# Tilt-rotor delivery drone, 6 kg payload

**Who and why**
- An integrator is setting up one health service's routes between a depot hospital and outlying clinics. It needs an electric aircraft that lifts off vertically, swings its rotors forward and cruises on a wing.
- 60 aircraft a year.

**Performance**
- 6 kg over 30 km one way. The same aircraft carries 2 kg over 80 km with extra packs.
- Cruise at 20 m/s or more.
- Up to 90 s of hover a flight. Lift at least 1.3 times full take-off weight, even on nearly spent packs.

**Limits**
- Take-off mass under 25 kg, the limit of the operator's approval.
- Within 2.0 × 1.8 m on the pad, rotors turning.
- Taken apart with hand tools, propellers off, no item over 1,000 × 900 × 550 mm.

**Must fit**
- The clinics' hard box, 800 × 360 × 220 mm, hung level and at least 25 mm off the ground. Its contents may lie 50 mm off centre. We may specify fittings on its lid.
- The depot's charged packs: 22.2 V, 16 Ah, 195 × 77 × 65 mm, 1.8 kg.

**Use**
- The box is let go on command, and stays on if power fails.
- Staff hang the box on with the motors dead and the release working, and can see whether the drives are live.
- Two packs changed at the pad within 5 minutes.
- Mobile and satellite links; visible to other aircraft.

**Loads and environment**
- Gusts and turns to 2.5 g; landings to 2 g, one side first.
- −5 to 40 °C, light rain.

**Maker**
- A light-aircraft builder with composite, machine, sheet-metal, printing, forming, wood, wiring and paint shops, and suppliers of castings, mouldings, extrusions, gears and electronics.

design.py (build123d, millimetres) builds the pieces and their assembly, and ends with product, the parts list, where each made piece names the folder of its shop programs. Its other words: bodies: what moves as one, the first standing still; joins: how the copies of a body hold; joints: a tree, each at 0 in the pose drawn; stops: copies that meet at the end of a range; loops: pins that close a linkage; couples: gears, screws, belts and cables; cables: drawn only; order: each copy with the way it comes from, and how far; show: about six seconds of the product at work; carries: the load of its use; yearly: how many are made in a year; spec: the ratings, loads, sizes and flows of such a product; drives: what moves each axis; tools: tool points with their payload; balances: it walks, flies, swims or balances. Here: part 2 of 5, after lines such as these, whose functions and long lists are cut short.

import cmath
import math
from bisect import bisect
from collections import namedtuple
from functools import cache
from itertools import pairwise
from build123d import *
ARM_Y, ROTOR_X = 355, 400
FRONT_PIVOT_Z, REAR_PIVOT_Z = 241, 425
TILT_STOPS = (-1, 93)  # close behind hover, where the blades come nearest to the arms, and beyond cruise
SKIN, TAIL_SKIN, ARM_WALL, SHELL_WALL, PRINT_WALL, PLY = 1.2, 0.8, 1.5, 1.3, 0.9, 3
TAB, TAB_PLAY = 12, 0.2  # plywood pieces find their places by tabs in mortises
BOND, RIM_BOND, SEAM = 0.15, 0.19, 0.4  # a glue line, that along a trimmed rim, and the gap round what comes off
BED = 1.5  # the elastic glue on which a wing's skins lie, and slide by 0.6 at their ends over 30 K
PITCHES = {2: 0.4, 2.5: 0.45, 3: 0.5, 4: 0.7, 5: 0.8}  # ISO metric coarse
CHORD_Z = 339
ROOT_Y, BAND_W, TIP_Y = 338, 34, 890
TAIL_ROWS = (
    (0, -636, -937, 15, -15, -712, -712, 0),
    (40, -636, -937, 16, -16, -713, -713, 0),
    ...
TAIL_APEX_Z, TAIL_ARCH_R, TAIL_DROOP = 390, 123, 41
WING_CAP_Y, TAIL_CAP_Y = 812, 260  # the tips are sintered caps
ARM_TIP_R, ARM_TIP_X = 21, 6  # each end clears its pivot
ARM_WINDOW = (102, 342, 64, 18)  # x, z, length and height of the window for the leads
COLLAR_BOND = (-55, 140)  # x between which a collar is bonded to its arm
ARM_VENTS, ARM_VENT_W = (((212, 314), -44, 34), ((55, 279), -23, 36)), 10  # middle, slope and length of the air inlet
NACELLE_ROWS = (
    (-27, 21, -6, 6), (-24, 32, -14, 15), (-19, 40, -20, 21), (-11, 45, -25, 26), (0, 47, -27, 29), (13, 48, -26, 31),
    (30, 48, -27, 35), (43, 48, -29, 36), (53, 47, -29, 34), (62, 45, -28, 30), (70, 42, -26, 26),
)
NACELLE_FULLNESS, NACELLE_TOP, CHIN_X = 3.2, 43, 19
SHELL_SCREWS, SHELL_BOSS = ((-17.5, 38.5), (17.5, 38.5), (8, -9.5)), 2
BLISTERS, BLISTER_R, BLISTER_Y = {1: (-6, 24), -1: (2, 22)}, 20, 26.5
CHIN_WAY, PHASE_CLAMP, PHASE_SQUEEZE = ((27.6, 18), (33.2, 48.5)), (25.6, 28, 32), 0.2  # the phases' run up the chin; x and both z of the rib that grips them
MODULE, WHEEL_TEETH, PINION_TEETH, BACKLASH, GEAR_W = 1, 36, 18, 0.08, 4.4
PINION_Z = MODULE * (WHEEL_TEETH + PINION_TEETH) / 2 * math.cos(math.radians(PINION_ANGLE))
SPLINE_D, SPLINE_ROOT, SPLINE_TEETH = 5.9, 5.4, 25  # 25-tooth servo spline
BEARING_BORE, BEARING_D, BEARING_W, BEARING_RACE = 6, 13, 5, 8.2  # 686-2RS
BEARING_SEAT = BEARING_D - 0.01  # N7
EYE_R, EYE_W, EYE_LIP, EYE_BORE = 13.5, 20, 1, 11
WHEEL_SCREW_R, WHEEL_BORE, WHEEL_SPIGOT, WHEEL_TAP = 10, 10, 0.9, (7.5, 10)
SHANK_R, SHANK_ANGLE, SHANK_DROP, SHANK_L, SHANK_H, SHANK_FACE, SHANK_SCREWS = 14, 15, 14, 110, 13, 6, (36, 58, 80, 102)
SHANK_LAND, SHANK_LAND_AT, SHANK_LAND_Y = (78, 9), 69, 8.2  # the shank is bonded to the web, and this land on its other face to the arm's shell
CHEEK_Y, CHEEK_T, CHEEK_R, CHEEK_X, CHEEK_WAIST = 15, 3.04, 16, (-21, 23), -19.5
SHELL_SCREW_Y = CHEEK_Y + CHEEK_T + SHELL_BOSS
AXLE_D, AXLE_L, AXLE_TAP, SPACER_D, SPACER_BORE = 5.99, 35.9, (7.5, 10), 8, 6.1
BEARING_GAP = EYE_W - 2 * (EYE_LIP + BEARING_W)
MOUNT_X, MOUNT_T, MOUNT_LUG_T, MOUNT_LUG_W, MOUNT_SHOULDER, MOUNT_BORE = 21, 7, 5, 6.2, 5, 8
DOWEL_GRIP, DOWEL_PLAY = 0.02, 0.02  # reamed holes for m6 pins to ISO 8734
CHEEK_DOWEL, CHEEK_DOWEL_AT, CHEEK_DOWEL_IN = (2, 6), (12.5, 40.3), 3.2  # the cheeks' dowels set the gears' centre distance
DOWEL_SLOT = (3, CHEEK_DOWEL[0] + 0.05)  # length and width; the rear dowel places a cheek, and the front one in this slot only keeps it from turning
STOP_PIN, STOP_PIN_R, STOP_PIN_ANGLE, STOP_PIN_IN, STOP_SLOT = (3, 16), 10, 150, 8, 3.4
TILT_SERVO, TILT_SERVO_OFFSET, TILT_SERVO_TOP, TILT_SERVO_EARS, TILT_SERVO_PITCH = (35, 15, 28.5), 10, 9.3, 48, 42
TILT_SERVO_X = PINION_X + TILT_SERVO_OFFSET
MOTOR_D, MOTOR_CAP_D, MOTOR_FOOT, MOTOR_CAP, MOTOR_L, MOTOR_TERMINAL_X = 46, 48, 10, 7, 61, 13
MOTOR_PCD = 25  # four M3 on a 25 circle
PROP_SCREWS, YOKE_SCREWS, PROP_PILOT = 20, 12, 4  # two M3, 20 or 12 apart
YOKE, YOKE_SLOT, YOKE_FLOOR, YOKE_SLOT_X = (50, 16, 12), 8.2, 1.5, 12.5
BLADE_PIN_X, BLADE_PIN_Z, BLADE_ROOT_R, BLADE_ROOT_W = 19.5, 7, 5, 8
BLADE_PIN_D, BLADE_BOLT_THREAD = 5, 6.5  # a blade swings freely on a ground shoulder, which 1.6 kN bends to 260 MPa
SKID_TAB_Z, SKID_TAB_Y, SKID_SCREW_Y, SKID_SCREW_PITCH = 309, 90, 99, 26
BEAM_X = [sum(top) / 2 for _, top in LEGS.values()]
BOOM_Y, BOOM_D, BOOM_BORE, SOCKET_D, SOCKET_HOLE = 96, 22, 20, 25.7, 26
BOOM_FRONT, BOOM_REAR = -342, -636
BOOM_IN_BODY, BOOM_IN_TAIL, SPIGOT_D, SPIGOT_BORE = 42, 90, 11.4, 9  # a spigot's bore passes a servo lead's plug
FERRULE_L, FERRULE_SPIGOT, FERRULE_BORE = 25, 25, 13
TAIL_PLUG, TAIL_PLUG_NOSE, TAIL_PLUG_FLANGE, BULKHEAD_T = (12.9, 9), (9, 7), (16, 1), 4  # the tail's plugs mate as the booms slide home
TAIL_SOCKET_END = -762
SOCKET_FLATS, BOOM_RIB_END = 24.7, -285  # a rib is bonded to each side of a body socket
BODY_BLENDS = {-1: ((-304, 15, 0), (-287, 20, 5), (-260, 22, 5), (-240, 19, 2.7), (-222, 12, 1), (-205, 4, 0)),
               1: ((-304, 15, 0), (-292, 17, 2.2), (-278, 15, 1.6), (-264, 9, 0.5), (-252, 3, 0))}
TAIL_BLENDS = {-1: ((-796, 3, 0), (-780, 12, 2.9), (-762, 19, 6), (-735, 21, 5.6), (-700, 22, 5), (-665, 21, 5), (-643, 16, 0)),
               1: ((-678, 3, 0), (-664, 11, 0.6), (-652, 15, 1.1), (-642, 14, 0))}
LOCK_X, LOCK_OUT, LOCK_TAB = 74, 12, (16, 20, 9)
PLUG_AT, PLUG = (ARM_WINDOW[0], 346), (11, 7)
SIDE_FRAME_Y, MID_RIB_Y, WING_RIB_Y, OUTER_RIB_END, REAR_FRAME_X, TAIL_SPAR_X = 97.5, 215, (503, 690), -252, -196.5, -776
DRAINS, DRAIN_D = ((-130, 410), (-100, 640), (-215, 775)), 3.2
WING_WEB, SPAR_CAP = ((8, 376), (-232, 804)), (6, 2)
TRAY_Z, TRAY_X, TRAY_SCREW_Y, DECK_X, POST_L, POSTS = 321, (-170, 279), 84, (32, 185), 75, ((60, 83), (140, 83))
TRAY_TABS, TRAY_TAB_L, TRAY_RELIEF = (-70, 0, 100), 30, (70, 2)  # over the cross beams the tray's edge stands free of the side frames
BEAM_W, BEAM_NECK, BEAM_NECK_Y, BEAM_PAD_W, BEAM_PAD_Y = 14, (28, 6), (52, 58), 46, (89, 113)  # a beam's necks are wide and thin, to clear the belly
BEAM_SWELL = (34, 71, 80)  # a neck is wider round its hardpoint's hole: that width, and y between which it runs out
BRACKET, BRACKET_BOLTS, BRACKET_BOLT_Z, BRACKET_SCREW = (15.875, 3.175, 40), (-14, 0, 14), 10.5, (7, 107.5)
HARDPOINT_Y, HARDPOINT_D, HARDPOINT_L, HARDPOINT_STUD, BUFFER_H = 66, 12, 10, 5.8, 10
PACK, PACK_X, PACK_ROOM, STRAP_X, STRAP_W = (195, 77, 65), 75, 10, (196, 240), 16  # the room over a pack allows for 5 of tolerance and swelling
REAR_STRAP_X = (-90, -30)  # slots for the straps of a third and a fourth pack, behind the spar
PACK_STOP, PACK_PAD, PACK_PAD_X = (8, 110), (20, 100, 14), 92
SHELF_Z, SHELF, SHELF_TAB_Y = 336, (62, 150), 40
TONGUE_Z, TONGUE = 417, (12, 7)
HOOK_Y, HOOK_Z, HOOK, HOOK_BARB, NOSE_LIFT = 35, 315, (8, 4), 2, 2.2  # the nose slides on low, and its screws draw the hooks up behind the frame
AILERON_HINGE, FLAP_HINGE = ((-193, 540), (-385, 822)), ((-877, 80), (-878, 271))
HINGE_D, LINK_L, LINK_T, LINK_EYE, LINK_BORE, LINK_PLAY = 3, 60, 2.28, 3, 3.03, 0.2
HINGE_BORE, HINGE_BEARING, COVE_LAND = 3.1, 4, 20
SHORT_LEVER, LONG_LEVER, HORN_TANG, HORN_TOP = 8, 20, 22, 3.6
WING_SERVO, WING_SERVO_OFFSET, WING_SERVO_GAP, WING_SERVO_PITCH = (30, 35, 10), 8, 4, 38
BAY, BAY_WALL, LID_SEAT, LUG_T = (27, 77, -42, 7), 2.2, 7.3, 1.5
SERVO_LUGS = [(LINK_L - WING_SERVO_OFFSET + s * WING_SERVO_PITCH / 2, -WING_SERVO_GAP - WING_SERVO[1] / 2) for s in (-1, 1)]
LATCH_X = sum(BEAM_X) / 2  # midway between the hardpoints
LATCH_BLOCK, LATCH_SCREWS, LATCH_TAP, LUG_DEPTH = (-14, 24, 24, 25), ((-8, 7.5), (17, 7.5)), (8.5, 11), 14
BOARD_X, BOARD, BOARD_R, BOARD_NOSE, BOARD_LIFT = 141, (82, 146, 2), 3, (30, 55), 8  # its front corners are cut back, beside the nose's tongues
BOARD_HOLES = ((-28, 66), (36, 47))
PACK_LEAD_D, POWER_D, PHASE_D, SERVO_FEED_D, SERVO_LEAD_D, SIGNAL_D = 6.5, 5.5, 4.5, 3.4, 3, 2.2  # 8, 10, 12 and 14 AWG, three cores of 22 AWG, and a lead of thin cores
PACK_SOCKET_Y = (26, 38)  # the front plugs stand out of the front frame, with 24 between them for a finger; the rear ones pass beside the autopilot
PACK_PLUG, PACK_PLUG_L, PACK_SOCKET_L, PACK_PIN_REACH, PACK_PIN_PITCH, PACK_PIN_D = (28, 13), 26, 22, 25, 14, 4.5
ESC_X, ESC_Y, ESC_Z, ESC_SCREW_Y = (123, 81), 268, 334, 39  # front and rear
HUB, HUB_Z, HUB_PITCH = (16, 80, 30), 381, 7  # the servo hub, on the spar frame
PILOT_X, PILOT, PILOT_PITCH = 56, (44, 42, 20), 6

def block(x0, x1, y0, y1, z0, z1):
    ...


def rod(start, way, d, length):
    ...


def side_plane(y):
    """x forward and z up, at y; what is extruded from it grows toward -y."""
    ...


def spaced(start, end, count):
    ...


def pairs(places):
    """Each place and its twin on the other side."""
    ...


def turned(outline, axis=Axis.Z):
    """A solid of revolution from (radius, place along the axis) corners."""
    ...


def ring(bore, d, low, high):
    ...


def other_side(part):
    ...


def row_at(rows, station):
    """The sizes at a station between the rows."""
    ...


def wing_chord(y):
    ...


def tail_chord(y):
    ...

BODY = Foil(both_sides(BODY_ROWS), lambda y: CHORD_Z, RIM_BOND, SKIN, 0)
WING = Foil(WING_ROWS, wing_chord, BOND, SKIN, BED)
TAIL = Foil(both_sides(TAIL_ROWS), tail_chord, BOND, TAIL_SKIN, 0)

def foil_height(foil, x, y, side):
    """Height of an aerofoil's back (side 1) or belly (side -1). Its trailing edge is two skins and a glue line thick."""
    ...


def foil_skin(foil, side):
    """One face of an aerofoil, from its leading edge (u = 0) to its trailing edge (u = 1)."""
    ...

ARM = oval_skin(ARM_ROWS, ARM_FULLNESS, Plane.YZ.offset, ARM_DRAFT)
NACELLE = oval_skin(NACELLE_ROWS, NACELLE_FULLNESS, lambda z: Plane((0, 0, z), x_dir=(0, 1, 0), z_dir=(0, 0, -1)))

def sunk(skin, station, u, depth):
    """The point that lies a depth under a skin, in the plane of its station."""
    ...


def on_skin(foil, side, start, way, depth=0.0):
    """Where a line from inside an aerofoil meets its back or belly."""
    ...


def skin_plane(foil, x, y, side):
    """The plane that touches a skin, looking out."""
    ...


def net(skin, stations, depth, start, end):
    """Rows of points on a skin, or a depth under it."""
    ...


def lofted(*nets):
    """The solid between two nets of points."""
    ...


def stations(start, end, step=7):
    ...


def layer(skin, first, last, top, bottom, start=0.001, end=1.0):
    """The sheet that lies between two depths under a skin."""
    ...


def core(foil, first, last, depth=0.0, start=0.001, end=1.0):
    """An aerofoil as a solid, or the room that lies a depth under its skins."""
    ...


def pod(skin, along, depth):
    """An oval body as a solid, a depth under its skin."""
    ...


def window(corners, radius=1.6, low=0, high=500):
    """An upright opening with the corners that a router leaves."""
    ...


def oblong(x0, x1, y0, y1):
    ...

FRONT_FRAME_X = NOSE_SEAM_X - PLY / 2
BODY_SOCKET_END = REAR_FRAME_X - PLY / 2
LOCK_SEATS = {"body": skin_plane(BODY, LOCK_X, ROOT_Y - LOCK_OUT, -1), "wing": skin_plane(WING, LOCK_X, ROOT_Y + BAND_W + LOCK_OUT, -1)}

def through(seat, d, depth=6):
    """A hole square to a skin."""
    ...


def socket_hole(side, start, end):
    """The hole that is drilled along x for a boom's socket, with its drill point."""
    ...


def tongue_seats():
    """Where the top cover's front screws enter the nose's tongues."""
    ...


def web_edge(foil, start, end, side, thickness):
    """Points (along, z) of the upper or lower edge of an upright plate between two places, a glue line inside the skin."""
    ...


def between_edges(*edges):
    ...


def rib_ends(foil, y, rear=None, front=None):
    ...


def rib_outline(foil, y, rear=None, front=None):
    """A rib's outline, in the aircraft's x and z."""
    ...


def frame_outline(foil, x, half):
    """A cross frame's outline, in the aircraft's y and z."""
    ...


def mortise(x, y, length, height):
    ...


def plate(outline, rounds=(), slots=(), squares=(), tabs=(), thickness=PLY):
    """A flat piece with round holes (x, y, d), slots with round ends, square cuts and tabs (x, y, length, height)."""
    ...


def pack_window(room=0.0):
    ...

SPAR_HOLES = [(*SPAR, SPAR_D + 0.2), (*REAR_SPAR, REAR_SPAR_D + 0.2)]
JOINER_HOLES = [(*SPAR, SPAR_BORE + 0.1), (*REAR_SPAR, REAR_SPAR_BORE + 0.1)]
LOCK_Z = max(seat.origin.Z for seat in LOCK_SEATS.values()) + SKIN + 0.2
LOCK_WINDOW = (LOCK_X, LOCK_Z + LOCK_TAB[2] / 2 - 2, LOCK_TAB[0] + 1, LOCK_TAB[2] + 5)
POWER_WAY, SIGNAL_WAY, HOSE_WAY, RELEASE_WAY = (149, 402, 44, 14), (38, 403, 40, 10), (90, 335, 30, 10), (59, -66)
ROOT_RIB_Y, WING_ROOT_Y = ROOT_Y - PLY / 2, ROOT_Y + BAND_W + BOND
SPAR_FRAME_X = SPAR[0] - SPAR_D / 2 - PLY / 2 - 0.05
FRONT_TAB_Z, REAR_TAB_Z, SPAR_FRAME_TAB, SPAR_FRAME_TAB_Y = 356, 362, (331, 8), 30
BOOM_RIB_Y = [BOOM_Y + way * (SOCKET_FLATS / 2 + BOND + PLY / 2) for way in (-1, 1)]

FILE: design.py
def make_front_frame():
    fingers = [*((seat.origin.Y, TONGUE_Z, *TONGUE) for seat in tongue_seats()), *((side * HOOK_Y, HOOK_Z, *HOOK) for side in (1, -1))]
    slots = [(y, top - (height + NOSE_LIFT) / 2, width + 0.5, height + NOSE_LIFT + 0.4) for y, top, width, height in fingers]
    with BuildSketch() as outline:
        add(frame_outline(BODY, FRONT_FRAME_X, 118))
        add(pack_window(), mode=Mode.SUBTRACT)
    return plate(outline.sketch, squares=[*slots, *(mortise(side * SIDE_FRAME_Y, FRONT_TAB_Z, PLY, TAB) for side in (1, -1))])


def make_rear_frame():
    tabs = [(SIDE_FRAME_Y, REAR_TAB_Z, PLY, TAB), *((y, CHORD_Z, PLY, TAB) for y in BOOM_RIB_Y), (SHELF_TAB_Y, SHELF_Z, TAB, PLY)]
    return plate(frame_outline(BODY, REAR_FRAME_X, 150), [(side * BOOM_Y, CHORD_Z, SPIGOT_D + 0.2) for side in (1, -1)], [(0, 362, 130, 36)],
                 [mortise(side * y, *rest) for y, *rest in tabs for side in (1, -1)])


def make_spar_frame():
    """Stiffens the tray over the latch; its middle rises to carry the servo hub."""
    floor = TRAY_Z + PLY
    with BuildSketch() as outline:
        with Locations((0, floor)):
            Rectangle(2 * SIDE_FRAME_Y - PLY - BOND, 40, align=(Align.CENTER, Align.MIN))
            RectangleRounded(HUB[1], HUB_Z + HUB[2] / 2 - floor, 3, align=(Align.CENTER, Align.MIN))
    return plate(outline.sketch, slots=[(y, floor + 11, 36, 10) for y in (-62, 62)],
                 tabs=[(0, SPAR_FRAME_TAB[0], 2 * SIDE_FRAME_Y + PLY, SPAR_FRAME_TAB[1]), *((side * SPAR_FRAME_TAB_Y, floor, TAB, 2 * PLY) for side in (1, -1))])


TRAY_SCREWS = pairs([(x, TRAY_SCREW_Y) for x in BEAM_X])
TRAY_LATCH_SCREWS = pairs([(LATCH_X + x, y) for x, y in LATCH_SCREWS])
STRAP_Y = PACK[1] + 0.5


def make_tray():
    half = SIDE_FRAME_Y - PLY / 2 - BOND / 2
    front = FRONT_FRAME_X - PLY / 2 - 0.5
    edge = [(TRAY_X[0], half), (front, half), (front, PACK[1] + 3), (PACK_X + PACK[0] - 10, PACK[1] + 3), (TRAY_X[1], 60)]
    with BuildPart() as tray:
        with BuildSketch():
            Polygon(*[(x, -y) for x, y in edge], *edge[::-1], align=None)
            with Locations(*((x, 0) for x in TRAY_TABS)):
                Rectangle(TRAY_TAB_L, 2 * SIDE_FRAME_Y + PLY)
            with Locations(*pairs([(x, half) for x in BEAM_X])):
                Rectangle(TRAY_RELIEF[0], 2 * TRAY_RELIEF[1], mode=Mode.SUBTRACT)
            with Locations(*pairs([(SPAR_FRAME_X, SPAR_FRAME_TAB_Y)])):
                Rectangle(PLY + TAB_PLAY, TAB + TAB_PLAY, mode=Mode.SUBTRACT)
            with Locations(*TRAY_SCREWS, *pairs(POSTS)):
                Circle(3.4 / 2, mode=Mode.SUBTRACT)
            with Locations(*pairs([(x, STRAP_Y + 1) for x in (*STRAP_X, *REAR_STRAP_X)])):
                Rectangle(STRAP_W + 1, 4, mode=Mode.SUBTRACT)
            with Locations(*pairs([(-65, 44)])):
                RectangleRounded(70, 44, 10, mode=Mode.SUBTRACT)
            with Locations(RELEASE_WAY):
                RectangleRounded(14, 10, 4, mode=Mode.SUBTRACT)
        extrude(amount=PLY)
        with Locations(Plane.XY.offset(PLY)), Locations(*TRAY_LATCH_SCREWS):
            CounterSinkHole(3.4 / 2, 6.8 / 2, counter_sink_angle=90)
    return tray.part


def make_pack_stop():
    """A lip at each end of the packs; they are lifted over the front one."""
    with BuildSketch() as outline:
        RectangleRounded(*PACK_STOP, 2)
    return plate(outline.sketch)


BOARD_SCREWS = pairs([(BOARD_X + x, y) for x, y in BOARD_HOLES])


def make_deck():
    """Its rear corners are left open, for the leads and the fingers that go to the servo hub, and its front is notched for the packs' sockets."""
    (post_x, post_y), (rear, front) = POSTS[0], DECK_X
    with BuildSketch() as outline:
        with Locations((front, 0)):
            RectangleRounded(front - post_x + 6, 2 * post_y + 12, 6, align=(Align.MAX, Align.CENTER))
            RectangleRounded(front - rear, PILOT[1] + 6, 4, align=(Align.MAX, Align.CENTER))
    notch = (front, 0, 12, 2 * PACK_SOCKET_Y[0] + PACK_PLUG[0] + 2)
    return plate(outline.sketch, [(x, y, 3.4) for x, y in (*pairs(POSTS), *BOARD_SCREWS)], [(BOARD_X, 0, 50, 110), notch])


def make_shelf():
    with BuildSketch() as outline:
        RectangleRounded(*SHELF, 4)
    return plate(outline.sketch, slots=[(0, 0, 40, 20)], tabs=[(SHELF[0] / 2, side * SHELF_TAB_Y, 2 * PLY, TAB) for side in (1, -1)])


BEAM_T = TRAY_Z - SKID_TAB_Z
BRACKET_Y, BRACKET_SCREWS = SIDE_FRAME_Y + PLY / 2 + BOND / 2, [(s * BRACKET_SCREW[0], BRACKET_SCREW[1]) for s in (-1, 1)]


def beam_outline():
    swell, swell_end, neck_start = BEAM_SWELL
    edge = [(BEAM_W / 2, BEAM_NECK_Y[0] - 16), (swell / 2, BEAM_NECK_Y[0]), (swell / 2, swell_end), (BEAM_NECK[0] / 2, neck_start), (BEAM_NECK[0] / 2, BEAM_PAD_Y[0]),
            *((BEAM_PAD_W / 2, y) for y in BEAM_PAD_Y)]
    edge = [*((x, -y) for x, y in edge[::-1]), *edge]
    with BuildSketch() as outline:
        Polygon(*edge, *((-x, y) for x, y in edge[::-1]), align=None)
        fillet([v for v in outline.vertices() if abs(v.X) > swell / 2 + 1], 3)
        fillet([v for v in outline.vertices() if abs(v.X) < swell / 2 + 1], 5)
    return outline.sketch


def make_cross_beam():
    """Ties the two skids together under the tray and carries the cargo hardpoints. Its top is z = 0."""
    with BuildPart() as beam:
        extrude(beam_outline(), amount=-BEAM_T)
        add([block(-30, 30, side * BEAM_NECK_Y[1], side * BEAM_PAD_Y[0], -BEAM_T, -BEAM_NECK[1]) for side in (1, -1)], mode=Mode.SUBTRACT)
        with Locations(*pairs([(s * SKID_SCREW_PITCH / 2, SKID_SCREW_Y) for s in (-1, 1)]), *pairs([(0, HARDPOINT_Y)])):
            Hole(5 / 2)
        with Locations(*pairs([(0, TRAY_SCREW_Y)])):
            Hole(3 / 2)
        with Locations(*pairs(BRACKET_SCREWS)):
            Hole(4 / 2)
    return beam.part


def make_gear_bracket():
    """A length of angle with its heel on the x axis: one leg is screwed down on a pad, the other is bonded and bolted to the side frame."""
    leg, wall, length = BRACKET
    with BuildPart() as bracket:
        with BuildSketch(Plane.YZ):
            Polygon((0, 0), (leg, 0), (leg, wall), (wall, wall), (wall, leg), (0, leg), align=None)
        extrude(amount=length / 2, both=True)
        with Locations(*((x, y - BRACKET_Y) for x, y in BRACKET_SCREWS)):
            Hole(4.5 / 2)
        with Locations(side_plane(0)), Locations(*((x, BRACKET_BOLT_Z) for x in BRACKET_BOLTS)):
            Hole(3.2 / 2)
    return bracket.part


HARDPOINT_TAP, HARDPOINT_FLATS, BUFFER_STUD = (5.5, 7), (10, 4), 4


def tapped_hole(d, thread, drilled):
    """Corners (radius, depth) of a blind tapped hole, with the drill's point."""
    core_r = (d - PITCHES[d]) / 2
    return [(0, 0), (d / 2, 0), (d / 2, thread), (core_r, thread), (core_r, drilled), (0, drilled + core_r * 0.6)]


def dowel_hole(d, depth):
    """Corners (radius, depth) of the blind reamed hole that a pin is pressed into so deep."""
    reamed_r, drilled_r = (d - DOWEL_GRIP) / 2, d / 2 - 0.1
    return [(0, 0), (reamed_r, 0), (reamed_r, depth + 0.5), (drilled_r, depth + 0.5), (drilled_r, depth + 1), (0, depth + 1 + drilled_r * 0.6)]


def make_hardpoint():
    """A post with an M5 stud and two spanner flats; it hangs along -z and carries a rubber cone.

    Four cups on the cargo box's saddle press the cones in by 2. They steady the box and leave it free to drop.
    """
    r, stud = HARDPOINT_D / 2, HARDPOINT_STUD
    with BuildPart() as post:
        add(turned([(0, stud), (2, stud), (2.5, stud - 0.5), (2.5, 1.5), (1.9, 1.5), (1.9, 0), (r, 0), (r, 0.5 - HARDPOINT_L), (r - 0.5, -HARDPOINT_L), (0, -HARDPOINT_L)]))
        add(turned(tapped_hole(5, *HARDPOINT_TAP), Axis((0, 0, -HARDPOINT_L), (0, 0, 1))), mode=Mode.SUBTRACT)
        add([block(-r, r, s * HARDPOINT_FLATS[0] / 2, s * r, -HARDPOINT_L, HARDPOINT_FLATS[1] - HARDPOINT_L) for s in (1, -1)], mode=Mode.SUBTRACT)
    return post.part


# ======== Booms


def socket_tube(length, bore_depth, spigot, wall):
    """A boom's socket along z, mouth first: it ends in a drill's point, and a hollow spigot enters the frame behind."""
    r, bore = SOCKET_D / 2, BOOM_D / 2 + 0.1
    taper = (r - SPIGOT_D / 2) / math.tan(math.radians(59))
    return turned([(bore + 0.5, 0), (r - 0.3, 0), (r, 0.3), (r, length), (SPIGOT_D / 2, length + taper), (SPIGOT_D / 2, spigot - 0.6),
                   (SPIGOT_D / 2 - 0.3, spigot), (SPIGOT_BORE / 2, spigot), (SPIGOT_BORE / 2, length + taper - 0.8), (r - wall, length - 0.75 * wall),
                   (r - wall, bore_depth + 3), (bore - 1.5, bore_depth + 1.5), (bore - 1.5, bore_depth), (bore, bore_depth), (bore, 0.5)])


BULKHEAD_AT = BOOM_IN_BODY + FERRULE_L + TAIL_PLUG_FLANGE[1] + 0.2


def make_body_socket():
    length = BODY_SOCKET_END - BOOM_FRONT
    with BuildPart() as socket:
        add(socket_tube(length - 4.9, BOOM_IN_BODY + FERRULE_L, length + PLY + 1, 1.7))
        add(ring(TAIL_PLUG[0] + 0.2, SOCKET_FLATS - 2, BULKHEAD_AT, BULKHEAD_AT + BULKHEAD_T))  # the bulkhead for the tail lead's socket
        add([block(way * SOCKET_FLATS / 2, way * SOCKET_D, -9, 9, BOOM_RIB_END - BOOM_FRONT - 0.5, length) for way in (1, -1)], mode=Mode.SUBTRACT)
        with Locations(Plane((0, -SOCKET_D / 2 + 0.6, BOOM_IN_BODY + FERRULE_L / 2), z_dir=(0, -1, 0))):
            Cylinder(4.2, 2, align=(Align.CENTER, Align.CENTER, Align.MIN), mode=Mode.SUBTRACT)
            Cylinder(4.3 / 2, 6, mode=Mode.SUBTRACT)
    return socket.part


def make_tail_socket():
    return socket_tube(BOOM_REAR - TAIL_SOCKET_END - 0.2, BOOM_IN_TAIL, BOOM_REAR - TAIL_SPAR_X + PLY / 2 + 1, 1.2)


def make_blend(foil, side, hand):
    """A bell-shaped ridge on a back or a belly, round the socket of the left (hand 1) or the right boom."""
    rows = (BODY_BLENDS if foil is BODY else TAIL_BLENDS)[side]
    slope = foil.chord(BOOM_Y + 0.5) - foil.chord(BOOM_Y - 0.5)
    across, out = Vector(0, 1, slope).normalized(), Vector(0, -slope, 1).normalized() * side

    def face(raised):
        return [[on_skin(foil, side, Vector(x, BOOM_Y, CHORD_Z) + across * half * u, out) + out * (BOND + raised * (BOND + height * math.cos(u * math.pi / 2) ** 2)) for u in spaced(-1, 1, 16)]
                for x in stations(rows[0][0], rows[-1][0]) for half, height in [row_at(rows, x)]]

    with BuildPart() as blend:
        add(lofted(face(0), face(1)))
        add([socket_hole(1, BOOM_FRONT, BODY_SOCKET_END), socket_hole(1, BOOM_REAR, TAIL_SOCKET_END)], mode=Mode.SUBTRACT)
    return blend.part if hand > 0 else other_side(blend.part)


def make_ferrule():
    """The bonded end of a boom, tapped for its lock screw; z = 0 is the tube's end."""
    r, inner, bore = BOOM_D / 2, BOOM_BORE / 2 - 0.05, FERRULE_BORE / 2
    with BuildPart() as ferrule:
        add(turned([(bore, -FERRULE_SPIGOT), (inner - 0.5, -FERRULE_SPIGOT), (inner, 0.5 - FERRULE_SPIGOT), (inner, 0), (r, 0),
                    (r, FERRULE_L - 1), (r - 1, FERRULE_L), (bore, FERRULE_L)]))
        add(rod((0, 0, FERRULE_L / 2), (0, -1, 0), 4, r + 1), mode=Mode.SUBTRACT)
    return ferrule.part


@cache
def carbon_tube(d, bore, length, lead_in=0.0):
    with BuildPart() as tube:
        with BuildSketch():
            Circle(d / 2)
            if bore:
                Circle(bore / 2, mode=Mode.SUBTRACT)
        extrude(amount=length)
        if lead_in:
            chamfer(tube.faces().sort_by(Axis.Z)[0].outer_wire().edges(), lead_in)
    return tube.part


# ======== Arms, about their own middle plane

PIVOTS = [Location((ROTOR_X, 0, FRONT_PIVOT_Z)), Location((-ROTOR_X, 0, REAR_PIVOT_Z), (0, 180, 0))]
ARM_END = ROTOR_X - ARM_TIP_X
SHANK = Location((0, 0, 0), (0, SHANK_ANGLE, 0)) * Location((0, 0, -SHANK_DROP))  # a tip block's shank runs along -x from here


def arm_openings():
    """What is routed through both halves of an arm, seen from the side."""
    with BuildSketch() as cuts:
        with Locations((ROTOR_X, FRONT_PIVOT_Z), (-ROTOR_X, REAR_PIVOT_Z)):
            Circle(ARM_TIP_R)
        with Locations(ARM_WINDOW[:2]):
            RectangleRounded(*ARM_WINDOW[2:], 4)
        for x, z, d in SPAR_HOLES:
            with Locations((x, z)):
                Circle(d / 2)
    return cuts.sketch


def arm_vents():
    with BuildSketch() as cuts:
        for middle, slope, length in ARM_VENTS:
            with Locations(middle):
                SlotOverall(length + 10, 12, rotation=slope)
    return cuts.sketch


@cache
def make_arm_left():
    with BuildPart() as half:
        add(lofted(*(net(ARM, stations(-ARM_END, ARM_END, 5), depth, -0.04, 1.04) for depth in (0, ARM_WALL))))
        add(block(-450, 450, RIM_BOND / 2, 30, 150, 500), mode=Mode.INTERSECT)
        extrude(side_plane(20) * arm_openings(), amount=40, mode=Mode.SUBTRACT)
        extrude(side_plane(ARM_VENT_W / 2) * arm_vents(), amount=ARM_VENT_W, mode=Mode.SUBTRACT)
    return half.part


def make_arm_right():
    return other_side(make_arm_left())


WEB_SCREWS = [tuple((pivot * SHANK * Location((-s, 0, 0))).position)[::2] for pivot in PIVOTS for s in SHANK_SCREWS]


def make_arm_web():
    end = ROTOR_X - 25
    with BuildSketch() as outline:
        with BuildLine():
            low, high = (Spline([(x, sunk(ARM, x, u, ARM_WALL + BOND).imag) for x in spaced(-end, end, 60)]) for u in (0.055, 0.945))
            Line(low @ 0, high @ 0)
            Line(low @ 1, high @ 1)
        make_face()
    lightening = [(4, 334, 36, 44), (-150, 356, 36, 60), (-96, 376, 44, 22), (-200, 378, 34, 28), (180, 298, 44, 40), (52, 314, 34, 26), (112, 279, 70, 12)]
    with BuildSketch() as windowed:
        add(outline.sketch)
        with Locations((ARM_WINDOW[0], ARM_WINDOW[1] - 2)):
            RectangleRounded(ARM_WINDOW[2], ARM_WINDOW[3] + 4, 4, mode=Mode.SUBTRACT)
    with BuildPart() as web:
        add(plate(windowed.sketch, SPAR_HOLES, lightening))
        with Locations(Plane.XY.offset(PLY / 2)), Locations(*WEB_SCREWS):
            CounterSinkHole(3.4 / 2, 6.8 / 2, counter_sink_angle=90)
    return web.part

@cache
def make_collar_left():
    """Half of the slice of wing that closes round an arm, with the tab that the next panel is screwed to."""
    half = BAND_W / 2 - 0.1

    def slice_of_wing(depth, start, end, y0, y1):
        return lofted(*([[Vector(p.X, y, p.Z) for p in net(foil_skin(BODY, side), [ROOT_Y], depth, start, end)[0]] for y in spaced(y0, y1, 4)] for side in (1, -1)))

    with BuildPart() as collar:
        add(slice_of_wing(0, 0.001, 1, 0.05, half))
        add(slice_of_wing(SKIN, 0.06, 0.95, -1, half - 1.5), mode=Mode.SUBTRACT)
        add(pod(ARM, stations(-215, 215, 5), -RIM_BOND), mode=Mode.SUBTRACT)
        add([pod(ARM, stations(*ends, 5), -SEAM) for ends in ((-214, COLLAR_BOND[0]), (COLLAR_BOND[1], 214))], mode=Mode.SUBTRACT)
        with BuildSketch(side_plane(half + 1)):
            for x, z, d in SPAR_HOLES:
                with Locations((x, z)):
                    Circle(d / 2)
            for x, z, length, height in ((-6, 351, 56, 34), (-68, 348, 56, 24)):
                with Locations((x, z)):
                    RectangleRounded(length, height, 8)
            with Locations(*((x, PLUG_AT[1]) for x in ESC_X)):  # for the phases
                RectangleRounded(20, 14, 4)
            with Locations(PLUG_AT):
                Rectangle(PLUG[0] + 0.2, PLUG[1] + 0.2)
        extrude(amount=2.6, mode=Mode.SUBTRACT)
        with BuildSketch(Plane.XY.offset(LOCK_Z)):
            with Locations((LOCK_X, half - 0.5)):
                tab = Rectangle(LOCK_TAB[0], LOCK_TAB[1] + 0.5, align=(Align.CENTER, Align.MIN))
            chamfer(tab.vertices().group_by(Axis.Y)[-1], 3)
            with Locations((LOCK_X, BAND_W / 2 + LOCK_OUT)):
                Circle(5 / 2, mode=Mode.SUBTRACT)
        extrude(amount=LOCK_TAB[2])
    return collar.part


def make_collar_right():
    return other_side(make_collar_left())


# ======== Tilt drive and nacelle: the pivot is the origin, the motor's axis z, the chin toward +x


def wheel_screws():
    return [(WHEEL_SCREW_R * math.cos(a), WHEEL_SCREW_R * math.sin(a)) for a in spaced(math.pi / 2, 2.5 * math.pi, 3)[:3]]


SHANK_HOLES = [tuple((SHANK * Location((-s, 0, 0))).position)[::2] for s in SHANK_SCREWS]
SHANK_BACK = PLY / 2 + BOND / 2
STOP_PIN_AT = (STOP_PIN_R * math.cos(math.radians(STOP_PIN_ANGLE)), STOP_PIN_R * math.sin(math.radians(STOP_PIN_ANGLE)))


def shank_outline():
    with BuildSketch() as outline:
        Circle(SHANK_R)
        with Locations(Location((0, 0), -SHANK_ANGLE) * Location((0, -SHANK_DROP))):
            with Locations((-SHANK_L, 0)):
                RectangleRounded(SHANK_L - 8, SHANK_H, 3, align=(Align.MIN, Align.CENTER))
            Polygon((-24, -SHANK_H / 2), (-4, -SHANK_H / 2), (6, SHANK_DROP - 8), (-9, SHANK_DROP + 4), (-24, SHANK_H / 2), align=None)
        fillet([v for v in outline.vertices() if 20 < math.hypot(v.X, v.Y) < 27 and v.Y > -8], 6)
        fillet([v for v in outline.vertices() if abs(math.hypot(v.X, v.Y) - SHANK_R) < 0.01 and abs(v.Y) > 0.01], 5)
    return outline.sketch


def shank_land():
    with BuildSketch() as outline, Locations(Location((0, 0), -SHANK_ANGLE) * Location((-SHANK_LAND_AT, -SHANK_DROP))):
        RectangleRounded(*SHANK_LAND, 3)
    return outline.sketch


def make_tip_block():
    """Both bearings go in from +y, the first against a lip; the tilt wheel's spigot closes the bore. The stop pin stands in the other face."""
    seat, half = BEARING_SEAT / 2, EYE_W / 2
    with BuildPart() as tip:
        with BuildSketch(side_plane(SHANK_FACE)):
            add(shank_outline())
        extrude(amount=SHANK_FACE - SHANK_BACK)
        extrude(side_plane(SHANK_LAND_Y) * shank_land(), amount=SHANK_LAND_Y - SHANK_FACE)
        with BuildSketch(side_plane(half)):
            Circle(EYE_R)
        extrude(amount=EYE_W)
        add(turned([(0, half), (seat + 0.3, half), (seat, half - 0.3), (seat, EYE_LIP - half), (EYE_BORE / 2, EYE_LIP - half), (EYE_BORE / 2, -half), (0, -half)], Axis.Y), mode=Mode.SUBTRACT)
        add([turned(tapped_hole(3, *WHEEL_TAP), Axis((x, half, z), (0, -1, 0))) for x, z in wheel_screws()], mode=Mode.SUBTRACT)
        add([rod((x, 0, z), (0, 1, 0), 3, half) for x, z in SHANK_HOLES], mode=Mode.SUBTRACT)
        add(turned(dowel_hole(STOP_PIN[0], STOP_PIN_IN), Axis((STOP_PIN_AT[0], -half, STOP_PIN_AT[1]), (0, 1, 0))), mode=Mode.SUBTRACT)
    return tip.part


def gear_outline(teeth):
    """Involute teeth, 20 degrees, the first on +x."""
    pitch_r, pressure = MODULE * teeth / 2, math.radians(20)
    base_r, root_r, tip_r = pitch_r * math.cos(pressure), pitch_r - 1.25 * MODULE, pitch_r + MODULE

    def half_angle(r):
        roll = math.acos(min(base_r / r, 1))
        return (math.pi * MODULE / 2 - BACKLASH) / (2 * pitch_r) + math.tan(pressure) - pressure - math.tan(roll) + roll

    def at(r, angle):
        return r * math.cos(angle), r * math.sin(angle)

    foot_r = max(base_r, root_r + 0.2)
    with BuildSketch() as outline:
        with BuildLine():
            for middle, following in pairwise(spaced(0, 2 * math.pi, teeth)):
                for way in (-1, 1):
                    Line(at(root_r, middle + way * half_angle(foot_r)), at(foot_r, middle + way * half_angle(foot_r)))
                    ThreePointArc(*(at(r, middle + way * half_angle(r)) for r in spaced(foot_r, tip_r, 2)))
                ThreePointArc(*(at(tip_r, middle + way * half_angle(tip_r)) for way in (-1, 0, 1)))
                ThreePointArc(*(at(root_r, a) for a in spaced(middle + half_angle(foot_r), following - half_angle(foot_r), 2)))
        make_face()
    return outline.sketch


def spline_corners(play):
    return [((r + play) * math.cos(a), (r + play) * math.sin(a))
            for k, a in enumerate(spaced(0, 2 * math.pi, 2 * SPLINE_TEETH)[:-1]) for r in [(SPLINE_ROOT if k % 2 else SPLINE_D) / 2]]


def make_tilt_wheel():
    """The gear that stands fast on an arm's tip; its spigot, below z = 0, enters the bearing seat."""
    with BuildPart() as wheel:
        extrude(gear_outline(WHEEL_TEETH), amount=GEAR_W)
        Cylinder(BEARING_D / 2 - 0.02, WHEEL_SPIGOT, align=(Align.CENTER, Align.CENTER, Align.MAX))
        Hole(WHEEL_BORE / 2)
        with Locations(Plane.XY.offset(GEAR_W)), Locations(*((x, -z) for x, z in wheel_screws())):
            CounterSinkHole(3.4 / 2, 6.8 / 2, counter_sink_angle=90)
    return wheel.part


def make_pinion():
    with BuildPart() as pinion:
        with BuildSketch():
            add(gear_outline(PINION_TEETH))
            Polygon(*spline_corners(0.02), align=None, mode=Mode.SUBTRACT)
        extrude(amount=GEAR_W)
    return pinion.part


def make_axle():
    half, r = AXLE_L / 2, AXLE_D / 2
    with BuildPart() as axle:
        Cylinder(r, AXLE_L)
        chamfer(axle.edges().filter_by(GeomType.CIRCLE), 0.3)
        add([turned(tapped_hole(3, *AXLE_TAP), Axis((0, 0, end * half), (0, 0, -end))) for end in (1, -1)], mode=Mode.SUBTRACT)
    return axle.part


SPACER_L = CHEEK_Y - BEARING_GAP / 2 - BEARING_W


def sleeve(length):
    with BuildPart() as spacer:
        Cylinder(SPACER_D / 2, length, align=(Align.CENTER, Align.CENTER, Align.MIN))
        Hole(SPACER_BORE / 2)
    return spacer.part


def make_spacer():
    return sleeve(SPACER_L)


def make_bearing_spacer():
    return sleeve(BEARING_GAP)


CHEEK_SCREW, CHEEK_SCREW_HOLE = (0, SHELL_SCREWS[0][1]), 3.2
CHEEK_DOWELS = [(s * CHEEK_DOWEL_AT[0], CHEEK_DOWEL_AT[1]) for s in (-1, 1)]
SERVO_EARS = [(TILT_SERVO_X + s * TILT_SERVO_PITCH / 2, PINION_Z) for s in (-1, 1)]
MOTOR_SCREWS = pairs([(s * MOTOR_PCD / 2 * math.sqrt(0.5), MOTOR_PCD / 2 * math.sqrt(0.5)) for s in (1, -1)])


def make_cheek():
    """Lies flat: the nacelle's z is its y. The ends of its arc meet the stop pin."""
    play = math.degrees((STOP_SLOT - STOP_PIN[0]) / 2 / STOP_PIN_R)
    first, last = TILT_STOPS[0] + play, TILT_STOPS[1] - play
    with BuildLine() as arc:
        CenterArc((0, 0), STOP_PIN_R, STOP_PIN_ANGLE + first, last - first)
    with BuildSketch() as outline:
        with BuildLine():
            Polyline((-CHEEK_R, 0), (CHEEK_WAIST, 15), (CHEEK_WAIST, 30), (CHEEK_X[0], 37), (CHEEK_X[0], NACELLE_TOP), (CHEEK_X[1], NACELLE_TOP), (CHEEK_X[1], 15), (CHEEK_R, 0))
            CenterArc((0, 0), CHEEK_R, 180, 180)
        make_face()
        fillet(outline.vertices().group_by(Axis.Y)[-1], 1)
        with Locations((TILT_SERVO_X, PINION_Z)):
            RectangleRounded(TILT_SERVO[0] + 0.8, TILT_SERVO[1] + 0.8, 2, mode=Mode.SUBTRACT)
        SlotArc(arc.edge(), STOP_SLOT, mode=Mode.SUBTRACT)
        with Locations(CHEEK_DOWELS[1]):
            SlotOverall(*DOWEL_SLOT, mode=Mode.SUBTRACT)
    holes = [(0, 0, BEARING_BORE), *((*p, CHEEK_SCREW_HOLE) for p in MOUNT_SIDE_HOLES), (*SHELL_SCREWS[2], 3), (*CHEEK_DOWELS[0], CHEEK_DOWEL[0] + DOWEL_PLAY)]
    return plate(outline.sketch, holes, thickness=CHEEK_T)


MOUNT_Z, MOUNT_COUNTERBORE, MOUNT_TAP, LUG_Z = NACELLE_TOP - MOUNT_T, 3, (7, 8.6), PINION_Z - 4
MOUNT_LUGS = [TILT_SERVO_X + s * (TILT_SERVO[0] / 2 + 0.1 + MOUNT_LUG_W / 2) for s in (-1, 1)]
MOUNT_SHOULDERS, SHOULDER_Z = [x - s * MOUNT_SHOULDER / 2 for x, s in zip(MOUNT_LUGS, (-1, 1))], PINION_Z + TILT_SERVO[1] / 2
MOUNT_SIDE_HOLES = (CHEEK_SCREW, *SHELL_SCREWS[:2])


def mount_outline():
    """The motor mount's plan: a rectangle whose ends are drawn out over the two lugs that the servo hangs on."""
    rear, front = MOUNT_LUGS[0] - MOUNT_LUG_W / 2, MOUNT_LUGS[1] + MOUNT_LUG_W / 2
    half = [(front, MOUNT_LUG_T / 2), (MOUNT_X, CHEEK_Y), (-MOUNT_X, CHEEK_Y), (rear, MOUNT_LUG_T / 2)]
    with BuildSketch() as outline:
        Polygon(*half, *((x, -y) for x, y in half[::-1]), align=None)
    return outline.sketch


def make_motor_mount():
    """The servo's case lies between two lugs and against their shoulders."""
    with BuildPart() as mount:
        extrude(Plane.XY.offset(MOUNT_Z) * mount_outline(), amount=MOUNT_T)
        with BuildSketch(Plane.XY.offset(LUG_Z)), Locations(*((x, 0) for x in MOUNT_LUGS)):
            Rectangle(MOUNT_LUG_W, MOUNT_LUG_T)
        extrude(amount=MOUNT_Z - LUG_Z)
        with BuildSketch(Plane.XY.offset(SHOULDER_Z)), Locations(*((x, 0) for x in MOUNT_SHOULDERS)):
            Rectangle(MOUNT_LUG_W + MOUNT_SHOULDER, MOUNT_LUG_T)
        extrude(amount=MOUNT_Z - SHOULDER_Z)
        with Locations(Plane((0, 0, MOUNT_Z), z_dir=(0, 0, -1))):
            with Locations(*MOTOR_SCREWS):
                CounterBoreHole(3.4 / 2, 6 / 2, MOUNT_COUNTERBORE)
            Hole(MOUNT_BORE / 2)
        add([rod((x, -5, z), (0, 1, 0), 2.5, 10) for x, z in SERVO_EARS], mode=Mode.SUBTRACT)
        add([turned(tapped_hole(3, *MOUNT_TAP), Axis((x, side * CHEEK_Y, z), (0, -side, 0))) for side in (1, -1) for x, z in MOUNT_SIDE_HOLES], mode=Mode.SUBTRACT)
        add([turned(dowel_hole(CHEEK_DOWEL[0], CHEEK_DOWEL_IN), Axis((x, side * CHEEK_Y, z), (0, -side, 0))) for side in (1, -1) for x, z in CHEEK_DOWELS], mode=Mode.SUBTRACT)
    return mount.part


@cache
def nacelle_form(depth):
    low, high = NACELLE_ROWS[0][0] + 2 * depth, NACELLE_ROWS[-1][0] - 1 + depth
    return pod(NACELLE, [low + (high - low) * t ** 1.5 for t in spaced(0, 1, 36)], depth)


def phase_clamp():
    """The rib across the chin, with the slot in which the three phases lie side by side."""
    (x0, z0), (x1, z1) = CHIN_WAY
    with BuildPart() as rib:
        add(block(PHASE_CLAMP[0], 45, -30, 30, *PHASE_CLAMP[1:]))
        with BuildSketch(side_plane(0)), Locations(((x0 + x1) / 2, (z0 + z1) / 2)):
            Rectangle(z1 - z0, PHASE_D - PHASE_SQUEEZE, rotation=math.degrees(math.atan2(z1 - z0, x1 - x0)))
        extrude(amount=1.5 * PHASE_D + 0.2, both=True, mode=Mode.SUBTRACT)
    return rib.part


def nacelle_shell(side):
    x, z = BLISTERS[side]
    blister = Vector(x, side * (BLISTER_Y - BLISTER_R), z)
    cheek_face = CHEEK_Y + CHEEK_T
    with BuildPart() as room:
        add(nacelle_form(SHELL_WALL))
        with Locations(blister):
            Sphere(BLISTER_R - SHELL_WALL)
        add([rod((x, side * cheek_face, z), (0, side, 0), 8.4, 12) for x, z in SHELL_SCREWS], mode=Mode.SUBTRACT)
        add(phase_clamp(), mode=Mode.SUBTRACT)
    with BuildPart() as shell:
        add(nacelle_form(0))
        with Locations(blister):
            Sphere(BLISTER_R)
        add(room.part, mode=Mode.SUBTRACT)
        add(block(-40, 45, side * 0.05, side * 40, -40, 80), mode=Mode.INTERSECT)
        add([block(-40, CHIN_X, -40, 40, NACELLE_TOP, 80), rod((0, 0, NACELLE_TOP + 5), (0, 0, 1), MOTOR_D + 3, 40)], mode=Mode.SUBTRACT)
        with BuildSketch(side_plane(EYE_W / 2 + 0.6)):  # the slot in which the arm swings
            Polygon((-40, 14), (-40, -40), (45, -40), (45, 3), (0, 3), (0, 14), align=None)
        extrude(amount=EYE_W + 1.2, mode=Mode.SUBTRACT)
        for x, z in SHELL_SCREWS:
            add([rod((x, side * SHELL_SCREW_Y, z), (0, side, 0), 6.2, 12), rod((x, side * CHEEK_Y, z), (0, side, 0), 3.4, 12)], mode=Mode.SUBTRACT)
    return shell.part


def make_shell_left():
    return nacelle_shell(1)


def make_shell_right():
    return nacelle_shell(-1)


def make_yoke():
    """The hub of a folding propeller; it stands on the motor's cap."""
    length, width, height = YOKE
    with BuildPart() as yoke:
        with BuildSketch():
            RectangleRounded(length, width, 2)
        extrude(amount=height)
        with BuildSketch(Plane.XY.offset(YOKE_FLOOR)):
            with Locations((YOKE_SLOT_X + 10, 0), (-YOKE_SLOT_X - 10, 0)):
                RectangleRounded(20, YOKE_SLOT, 2.5)
        extrude(amount=height, mode=Mode.SUBTRACT)
        with Locations(Plane.XY.offset(height)):
            with Locations((YOKE_SCREWS / 2, 0), (-YOKE_SCREWS / 2, 0)):
                CounterBoreHole(3.4 / 2, 6 / 2, 4)
            Hole(PROP_PILOT / 2)
        add([rod((s * BLADE_PIN_X, -width, BLADE_PIN_Z), (0, 1, 0), BLADE_PIN_D, 2 * width) for s in (-1, 1)], mode=Mode.SUBTRACT)
    return yoke.part


# ======== Wings, tail and their control surfaces

# foil; ends of the hinge; streamwise ends or square ones; lever; place of the horn along the hinge; y of the tip cap's seam, of its hollow's end and of the tip; thickness of the cove's lands
Control = namedtuple("Control", "foil hinge streamwise lever horn cap hollow tip land")
AILERON = Control(WING, AILERON_HINGE, True, SHORT_LEVER, 54, WING_CAP_Y, 862, TIP_Y, 1.3)
FLAP = Control(TAIL, FLAP_HINGE, False, LONG_LEVER, 88, TAIL_CAP_Y, 278, TAIL_ROWS[-1][0], 1.3)
Hinge = namedtuple("Hinge", "plane length skew radii halves")


@cache
def hinge_of(control):
    """A hinge's plane (y along it from its inner end, x forward), its length, the skew of the ends, and the surface's nose radius and half thickness at both."""
    inner, outer = (Vector(x, y, (foil_height(control.foil, x, y, 1) + foil_height(control.foil, x, y, -1)) / 2) for x, y in control.hinge)
    along = (outer - inner).normalized()
    forward = (Vector(1, 0, 0) - along * along.X).normalized()
    plane = Plane(inner, x_dir=forward, z_dir=forward.cross(along))
    thick = [max((on_skin(control.foil, side, p, plane.z_dir) - p).length for side in (1, -1)) for p in (inner + (outer - inner) * t for t in spaced(0, 1, 8))]
    bulge = max(h - straight for h, straight in zip(thick, spaced(thick[0], thick[-1], 8)))
    halves = (thick[0] + bulge, thick[-1] + bulge)
    return Hinge(plane, (outer - inner).length, -along.X / along.Y if control.streamwise else 0, [1.3 * h for h in halves], halves)


def link_plane(control):
    return Plane(hinge_of(control).plane.location * Location((0, control.horn, 0)))


def control_plan(control, front, play=0.0, wall=0.0):
    """Corners of a control surface or of its opening, in its hinge's plane. Skewed ends need more room to swing."""
    hinge = hinge_of(control)
    land, skewed, aft = play + wall, (play * 7 if hinge.skew else play) + wall * math.hypot(1, hinge.skew), -110 if hinge.skew else -66
    run = (-6 - aft) * hinge.skew
    corners = [(front[0], -land), (-6, -land), (aft, run - skewed), (aft, hinge.length + run + skewed), (-6, hinge.length + land), (front[1], hinge.length + land)]
    if hinge.skew and play:
        corners[1:5] = [(-6 - (skewed - land) / hinge.skew, -land), *corners[2:4], (-6 + (skewed - land) / hinge.skew, hinge.length + land)]
    return corners if hinge.skew else [corners[k] for k in (0, 2, 3, 5)]


def upright(plane, corners, low=-45, high=45):
    with BuildPart() as prism:
        with BuildSketch(plane.offset(low)):
            Polygon(*corners, align=None)
        extrude(amount=high - low, dir=plane.z_dir)
    return prism.part


def seen_from_above(control, plane, corners, side):
    """Corners of a hinge's plane carried square to it onto a skin."""
    foil = control.foil

    def carried(corner):
        p = plane.from_local_coords(corner)
        inside = Vector(max(p.X, row_at(foil.rows, min(p.Y, control.cap + 12))[1] + 2), min(p.Y, control.cap + 12), 0)
        inside = Vector(inside.X, inside.Y, plane.origin.Z - (plane.z_dir.X * (inside.X - plane.origin.X) + plane.z_dir.Y * (inside.Y - plane.origin.Y)) / plane.z_dir.Z)
        return tuple(p + on_skin(foil, side, inside, plane.z_dir, foil.skin / 2) - inside)[:2]

    return [carried(corner) for corner in corners]


def control_opening(control, side):
    """The plan of what is routed out of a skin for a control surface: the skin's edge overhangs the surface's round nose."""
    hinge, skin = hinge_of(control), control.foil.skin
    lips = [math.sqrt(r * r - (0.9 * h - skin) ** 2) + 0.8 for r, h in zip(hinge.radii, hinge.halves)]
    return seen_from_above(control, hinge.plane, control_plan(control, lips, SEAM, 0 if hinge.skew else skin), side)


def bay_corners(grow):
    return oblong(BAY[0] - grow, BAY[1] + grow, BAY[2] - grow, BAY[3] + grow)


def bay_opening(control):
    """The plan of the opening under a servo; on the tail's slope the router's edge needs more room."""
    x0, x1, y0, y1 = BAY
    across, along = BAY_WALL / 2 + SEAM, BAY_WALL / 2 + SEAM + (0 if control.streamwise else control.foil.skin / 2)
    return seen_from_above(control, link_plane(control), oblong(x0 - across, x1 + across, y0 - along, y1 + along), -1)


def openings(control, side):
    return [control_opening(control, side)] + [bay_opening(control)] * (side < 0)


@cache
def wing_skin(side):
    with BuildPart() as skin:
        add(layer(foil_skin(WING, side), WING_ROOT_Y, WING_CAP_Y, 0, SKIN, 0.003))
        add([window(corners) for corners in openings(AILERON, side)], mode=Mode.SUBTRACT)
        if side < 0:
            add(through(LOCK_SEATS["wing"], 4.5), mode=Mode.SUBTRACT)
            add([through(skin_plane(WING, x, y, -1), DRAIN_D) for x, y in DRAINS], mode=Mode.SUBTRACT)
    return skin.part


def make_wing_back_left():
    return wing_skin(1)


def make_wing_belly_left():
    return wing_skin(-1)


def make_wing_back_right():
    return other_side(wing_skin(1))


def make_wing_belly_right():
    return other_side(wing_skin(-1))


def tail_skin(side):
    with BuildPart() as skin:
        add(layer(foil_skin(TAIL, side), -TAIL_CAP_Y, TAIL_CAP_Y, 0, TAIL_SKIN, 0.003))
        add([window([(x, s * y) for x, y in corners]) for corners in openings(FLAP, side) for s in (1, -1)], mode=Mode.SUBTRACT)
        add([socket_hole(s, BOOM_REAR + 2, TAIL_SOCKET_END) for s in (1, -1)], mode=Mode.SUBTRACT)
    return skin.part


def make_tail_back():
    return tail_skin(1)


def make_tail_belly():
    return tail_skin(-1)


def web_crossing(y):
    """x at which the swept web crosses a rib."""
    (x0, y0), (x1, y1) = WING_WEB
    share = (y - y0) / (y1 - y0)
    return x0 + (x1 - x0) * share, math.hypot(x1 - x0, y1 - y0) * share


WEB_SWEEP = math.atan2(WING_WEB[0][0] - WING_WEB[1][0], WING_WEB[1][1] - WING_WEB[0][1])
WEB_START = (web_crossing(WING_ROOT_Y + PLY + 1.6)[0], WING_ROOT_Y + PLY + 1.6)
WEB_TAB_Z, WEB_TAB_L = 351, 4.2


def crossing_slot(thickness):
    """Width of the slot in which a swept strip crosses a rib, or a rib the web."""
    return thickness / math.cos(WEB_SWEEP) + PLY * math.tan(WEB_SWEEP) + 0.4


def halving_z(y):
    return round(wing_chord(y) + 8)


def cap_edge(side, depth):
    """The line of the upper or lower spar cap, a depth under its outer face."""
    return [(along, z - side * depth) for along, z in web_edge(WING, WEB_START, WING_WEB[1], side, SPAR_CAP[0])]


def along_web(y):
    return web_crossing(y)[1] - web_crossing(WEB_START[1])[1]


def rib_crossing(y):
    """A rib is halved from below, so that the web's lift bears on it, and notched for the caps, which run through uncut."""
    x = web_crossing(y)[0]
    floors = {side: min(cap_edge(side, SPAR_CAP[1] + 0.4), key=lambda p: abs(p[0] - along_web(y)))[1] for side in (1, -1)}
    return [(x, halving_z(y) - 20, crossing_slot(PLY), 40), *((x, z + side * 5, crossing_slot(SPAR_CAP[0]), 10) for side, z in floors.items())]


def make_wing_root_rib():
    y = WING_ROOT_Y + PLY / 2
    return plate(rib_outline(WING, y), JOINER_HOLES, [(-44, 348, 58, 18)],
                 [LOCK_WINDOW, mortise(*PLUG_AT, *PLUG), (web_crossing(y)[0], WEB_TAB_Z, crossing_slot(PLY), 2 * TAB + TAB_PLAY)])


def make_wing_inner_rib():
    y = WING_RIB_Y[0]
    return plate(rib_outline(WING, y), JOINER_HOLES, [(-10, 353, 52, 22), (74, 349, 22, 14), (-143, 348, 36, 10)], rib_crossing(y))


def make_wing_outer_rib():
    y = WING_RIB_Y[1]
    return plate(rib_outline(WING, y, OUTER_RIB_END), (), [(-116, 355, 62, 16), (-212, 356, 50, 15)], rib_crossing(y))


def make_wing_web():
    return plate(between_edges(*(cap_edge(side, SPAR_CAP[1]) for side in (1, -1))), (), [(70, 352, 56, 16), (206, 354, 60, 18), (290, 355, 60, 16), (420, 358, 70, 12)],
                 [(along_web(y), halving_z(y) + 20, crossing_slot(PLY), 40) for y in WING_RIB_Y], [(0, WEB_TAB_Z, 2 * WEB_TAB_L, 2 * TAB)])


def make_spar_cap(side):
    """A straight strip, drawn as it lies between the web and a skin's bed."""
    return plate(between_edges(cap_edge(side, 0), cap_edge(side, SPAR_CAP[1])), thickness=SPAR_CAP[0])


@cache
def make_wing_bed_left():
    """The bead of elastic glue that runs along both caps and round the ribs, under a wing's skins; spacer balls in it set its thickness."""
    start, end, first = Vector(web_crossing(WING_ROOT_Y)[0], WING_ROOT_Y), Vector(WING_WEB[1]), WING_ROOT_Y - 1
    ribs = [(y, *rib_ends(WING, y, rear)) for y, rear in zip((WING_ROOT_Y + PLY / 2, *WING_RIB_Y), (None, None, OUTER_RIB_END))]
    with BuildPart() as noses:
        add([block(front + BOND, front + PLY + 1, y - PLY, y + PLY, 300, 400) for y, _, front in ribs])
        add(core(WING, first, WING_CAP_Y, SKIN + BED / 2, 0.05, 0.97), mode=Mode.INTERSECT)
    with BuildPart() as beads:
        with BuildSketch(Plane.XY.offset(300)):
            with Locations((start + end) / 2):
                Rectangle(SPAR_CAP[0], (end - start).length, rotation=math.degrees(WEB_SWEEP))
            for y, rear, front in ribs:
                with Locations((rear, y)):
                    Rectangle(front + PLY - rear, PLY, align=(Align.MIN, Align.CENTER))
            with Locations((0, WING_ROOT_Y)):
                Rectangle(600, 20, align=(Align.CENTER, Align.MAX), mode=Mode.SUBTRACT)
        extrude(amount=100)
        add(block(LOCK_X - LOCK_WINDOW[2] / 2, LOCK_X + LOCK_WINDOW[2] / 2, first, first + 10, 300, CHORD_Z), mode=Mode.SUBTRACT)
    with BuildPart() as bed:
        add([beads.part & layer(foil_skin(WING, side), first, WING_CAP_Y, SKIN + BOND / 2, SKIN + BED + BOND / 2, 0.05, 0.97) for side in (1, -1)])
        add(beads.part & noses.part)
    return bed.part


def make_wing_bed_right():
    return other_side(make_wing_bed_left())


def make_tail_spar():
    lightening = [(y, tail_chord(y), 14) for half in (26, 52, 132, 154, 176, 198) for y in (half, -half)]
    return plate(frame_outline(TAIL, TAIL_SPAR_X, 238), [*((s * BOOM_Y, CHORD_Z, SPIGOT_D + 0.2) for s in (1, -1)), *lightening],
                 squares=[(0, TAIL_APEX_Z - 20, PLY + 0.2, 40), *((s * BOOM_Y, CHORD_Z - 15, SPIGOT_D + 0.2, 30) for s in (1, -1))])


def make_tail_rib():
    return plate(rib_outline(TAIL, 0), (), [(-712, TAIL_APEX_Z, 84, 12), (-822, TAIL_APEX_Z, 50, 8)], [(TAIL_SPAR_X, TAIL_APEX_Z + 20, PLY + 0.2, 40)])


def nose_and_aft(control, inset):
    """A control surface's round nose, and all that lies behind its hinge."""
    hinge = hinge_of(control)
    rate = (hinge.radii[1] - hinge.radii[0]) / hinge.length
    ends = (-10, hinge.length + 10)
    with BuildPart() as room:
        add(turned([(0, ends[0]), *((hinge.radii[0] + rate * y - inset, y) for y in ends), (0, ends[1])], Axis(hinge.plane.origin, hinge.plane.y_dir)))
        add(upright(hinge.plane, oblong(-120, 0, -20, hinge.length + 120)))
    return room.part


def horn_outline(lever):
    with BuildSketch() as outline:
        with BuildLine():
            Polyline((4, HORN_TOP), (-4, HORN_TOP), (-HORN_TANG, 2), (-HORN_TANG, -2), (-9, -4), (-LINK_EYE, -lever))
            CenterArc((0, -lever), LINK_EYE, 180, 180)
            Line((LINK_EYE, -lever), (4, HORN_TOP))
        make_face()
    return outline.sketch


def about_hinge(part, hinge):
    """The piece with its hinge as the y axis."""
    with BuildPart() as local:
        add(hinge.plane.to_local_coords(part))
    return local.part


@cache
def control_surface(control):
    hinge, link = hinge_of(control), link_plane(control)
    first, last = control.hinge[0][1] - 20, control.hinge[1][1] + 14
    with BuildPart() as hollow:  # open at both ends, behind the bearing ribs
        add(core(control.foil, first - 1, last + 1, PRINT_WALL, 0.4, 0.97))
        add(nose_and_aft(control, PRINT_WALL), mode=Mode.INTERSECT)
        add([upright(hinge.plane, oblong(-6, 30, y - half, y + half)) for y, half in ((0, HINGE_BEARING), (hinge.length * 0.62, 2), (hinge.length, HINGE_BEARING))], mode=Mode.SUBTRACT)
        add(upright(link, oblong(-HORN_TANG - 2, 30, -2.6, 2.6)), mode=Mode.SUBTRACT)
    with BuildPart() as surface:
        add(core(control.foil, first, last, 0, 0.35, 1))
        add(upright(hinge.plane, control_plan(control, (30, 30))), mode=Mode.INTERSECT)
        add(nose_and_aft(control, 0), mode=Mode.INTERSECT)
        add(hollow.part, mode=Mode.SUBTRACT)
        for d, inset in ((HINGE_BORE, -1), (HINGE_D + 0.4, HINGE_BEARING + 2)):
            add(rod(hinge.plane.origin + hinge.plane.y_dir * inset, hinge.plane.y_dir, d, hinge.length - 2 * inset), mode=Mode.SUBTRACT)
        add(upright(link, oblong(-HORN_TANG - BOND, 30, -LINK_T / 2 - 0.1, LINK_T / 2 + 0.1), -30, HORN_TOP + 0.2), mode=Mode.SUBTRACT)
        if control.lever < LONG_LEVER:  # the link reaches into the nose
            add([upright(link, oblong(-4.5, 30, -6.1, 1.8), -30, -4.5), upright(link, oblong(-4.5, 30, -6.1, 0), -30, -2.6), upright(link, oblong(4, 30, -6.1, 0), -30, 1)], mode=Mode.SUBTRACT)
    return about_hinge(surface.part, hinge)

def servo_cradle():
    """The shelf and the two bosses that a wing servo is screwed to, in its link's plane."""
    thick = WING_SERVO[2] / 2
    with BuildPart() as cradle:
        with BuildSketch(Plane.XY.offset(thick)):
            with Locations(((BAY[0] + BAY[1]) / 2, SERVO_LUGS[0][1])):
                Rectangle(BAY[1] - BAY[0] + 2, 14)
        extrude(amount=1.5)
        with Locations(Plane.XY.offset(thick + 0.5)), Locations(*SERVO_LUGS):
            Cylinder(3.7, thick + 0.5 - LUG_T / 2, align=(Align.CENTER, Align.CENTER, Align.MAX))
        add([rod((x, y, -thick), (0, 0, 1), 3.5, 2 * thick + 2) for x, y in SERVO_LUGS], mode=Mode.SUBTRACT)
    return cradle.part
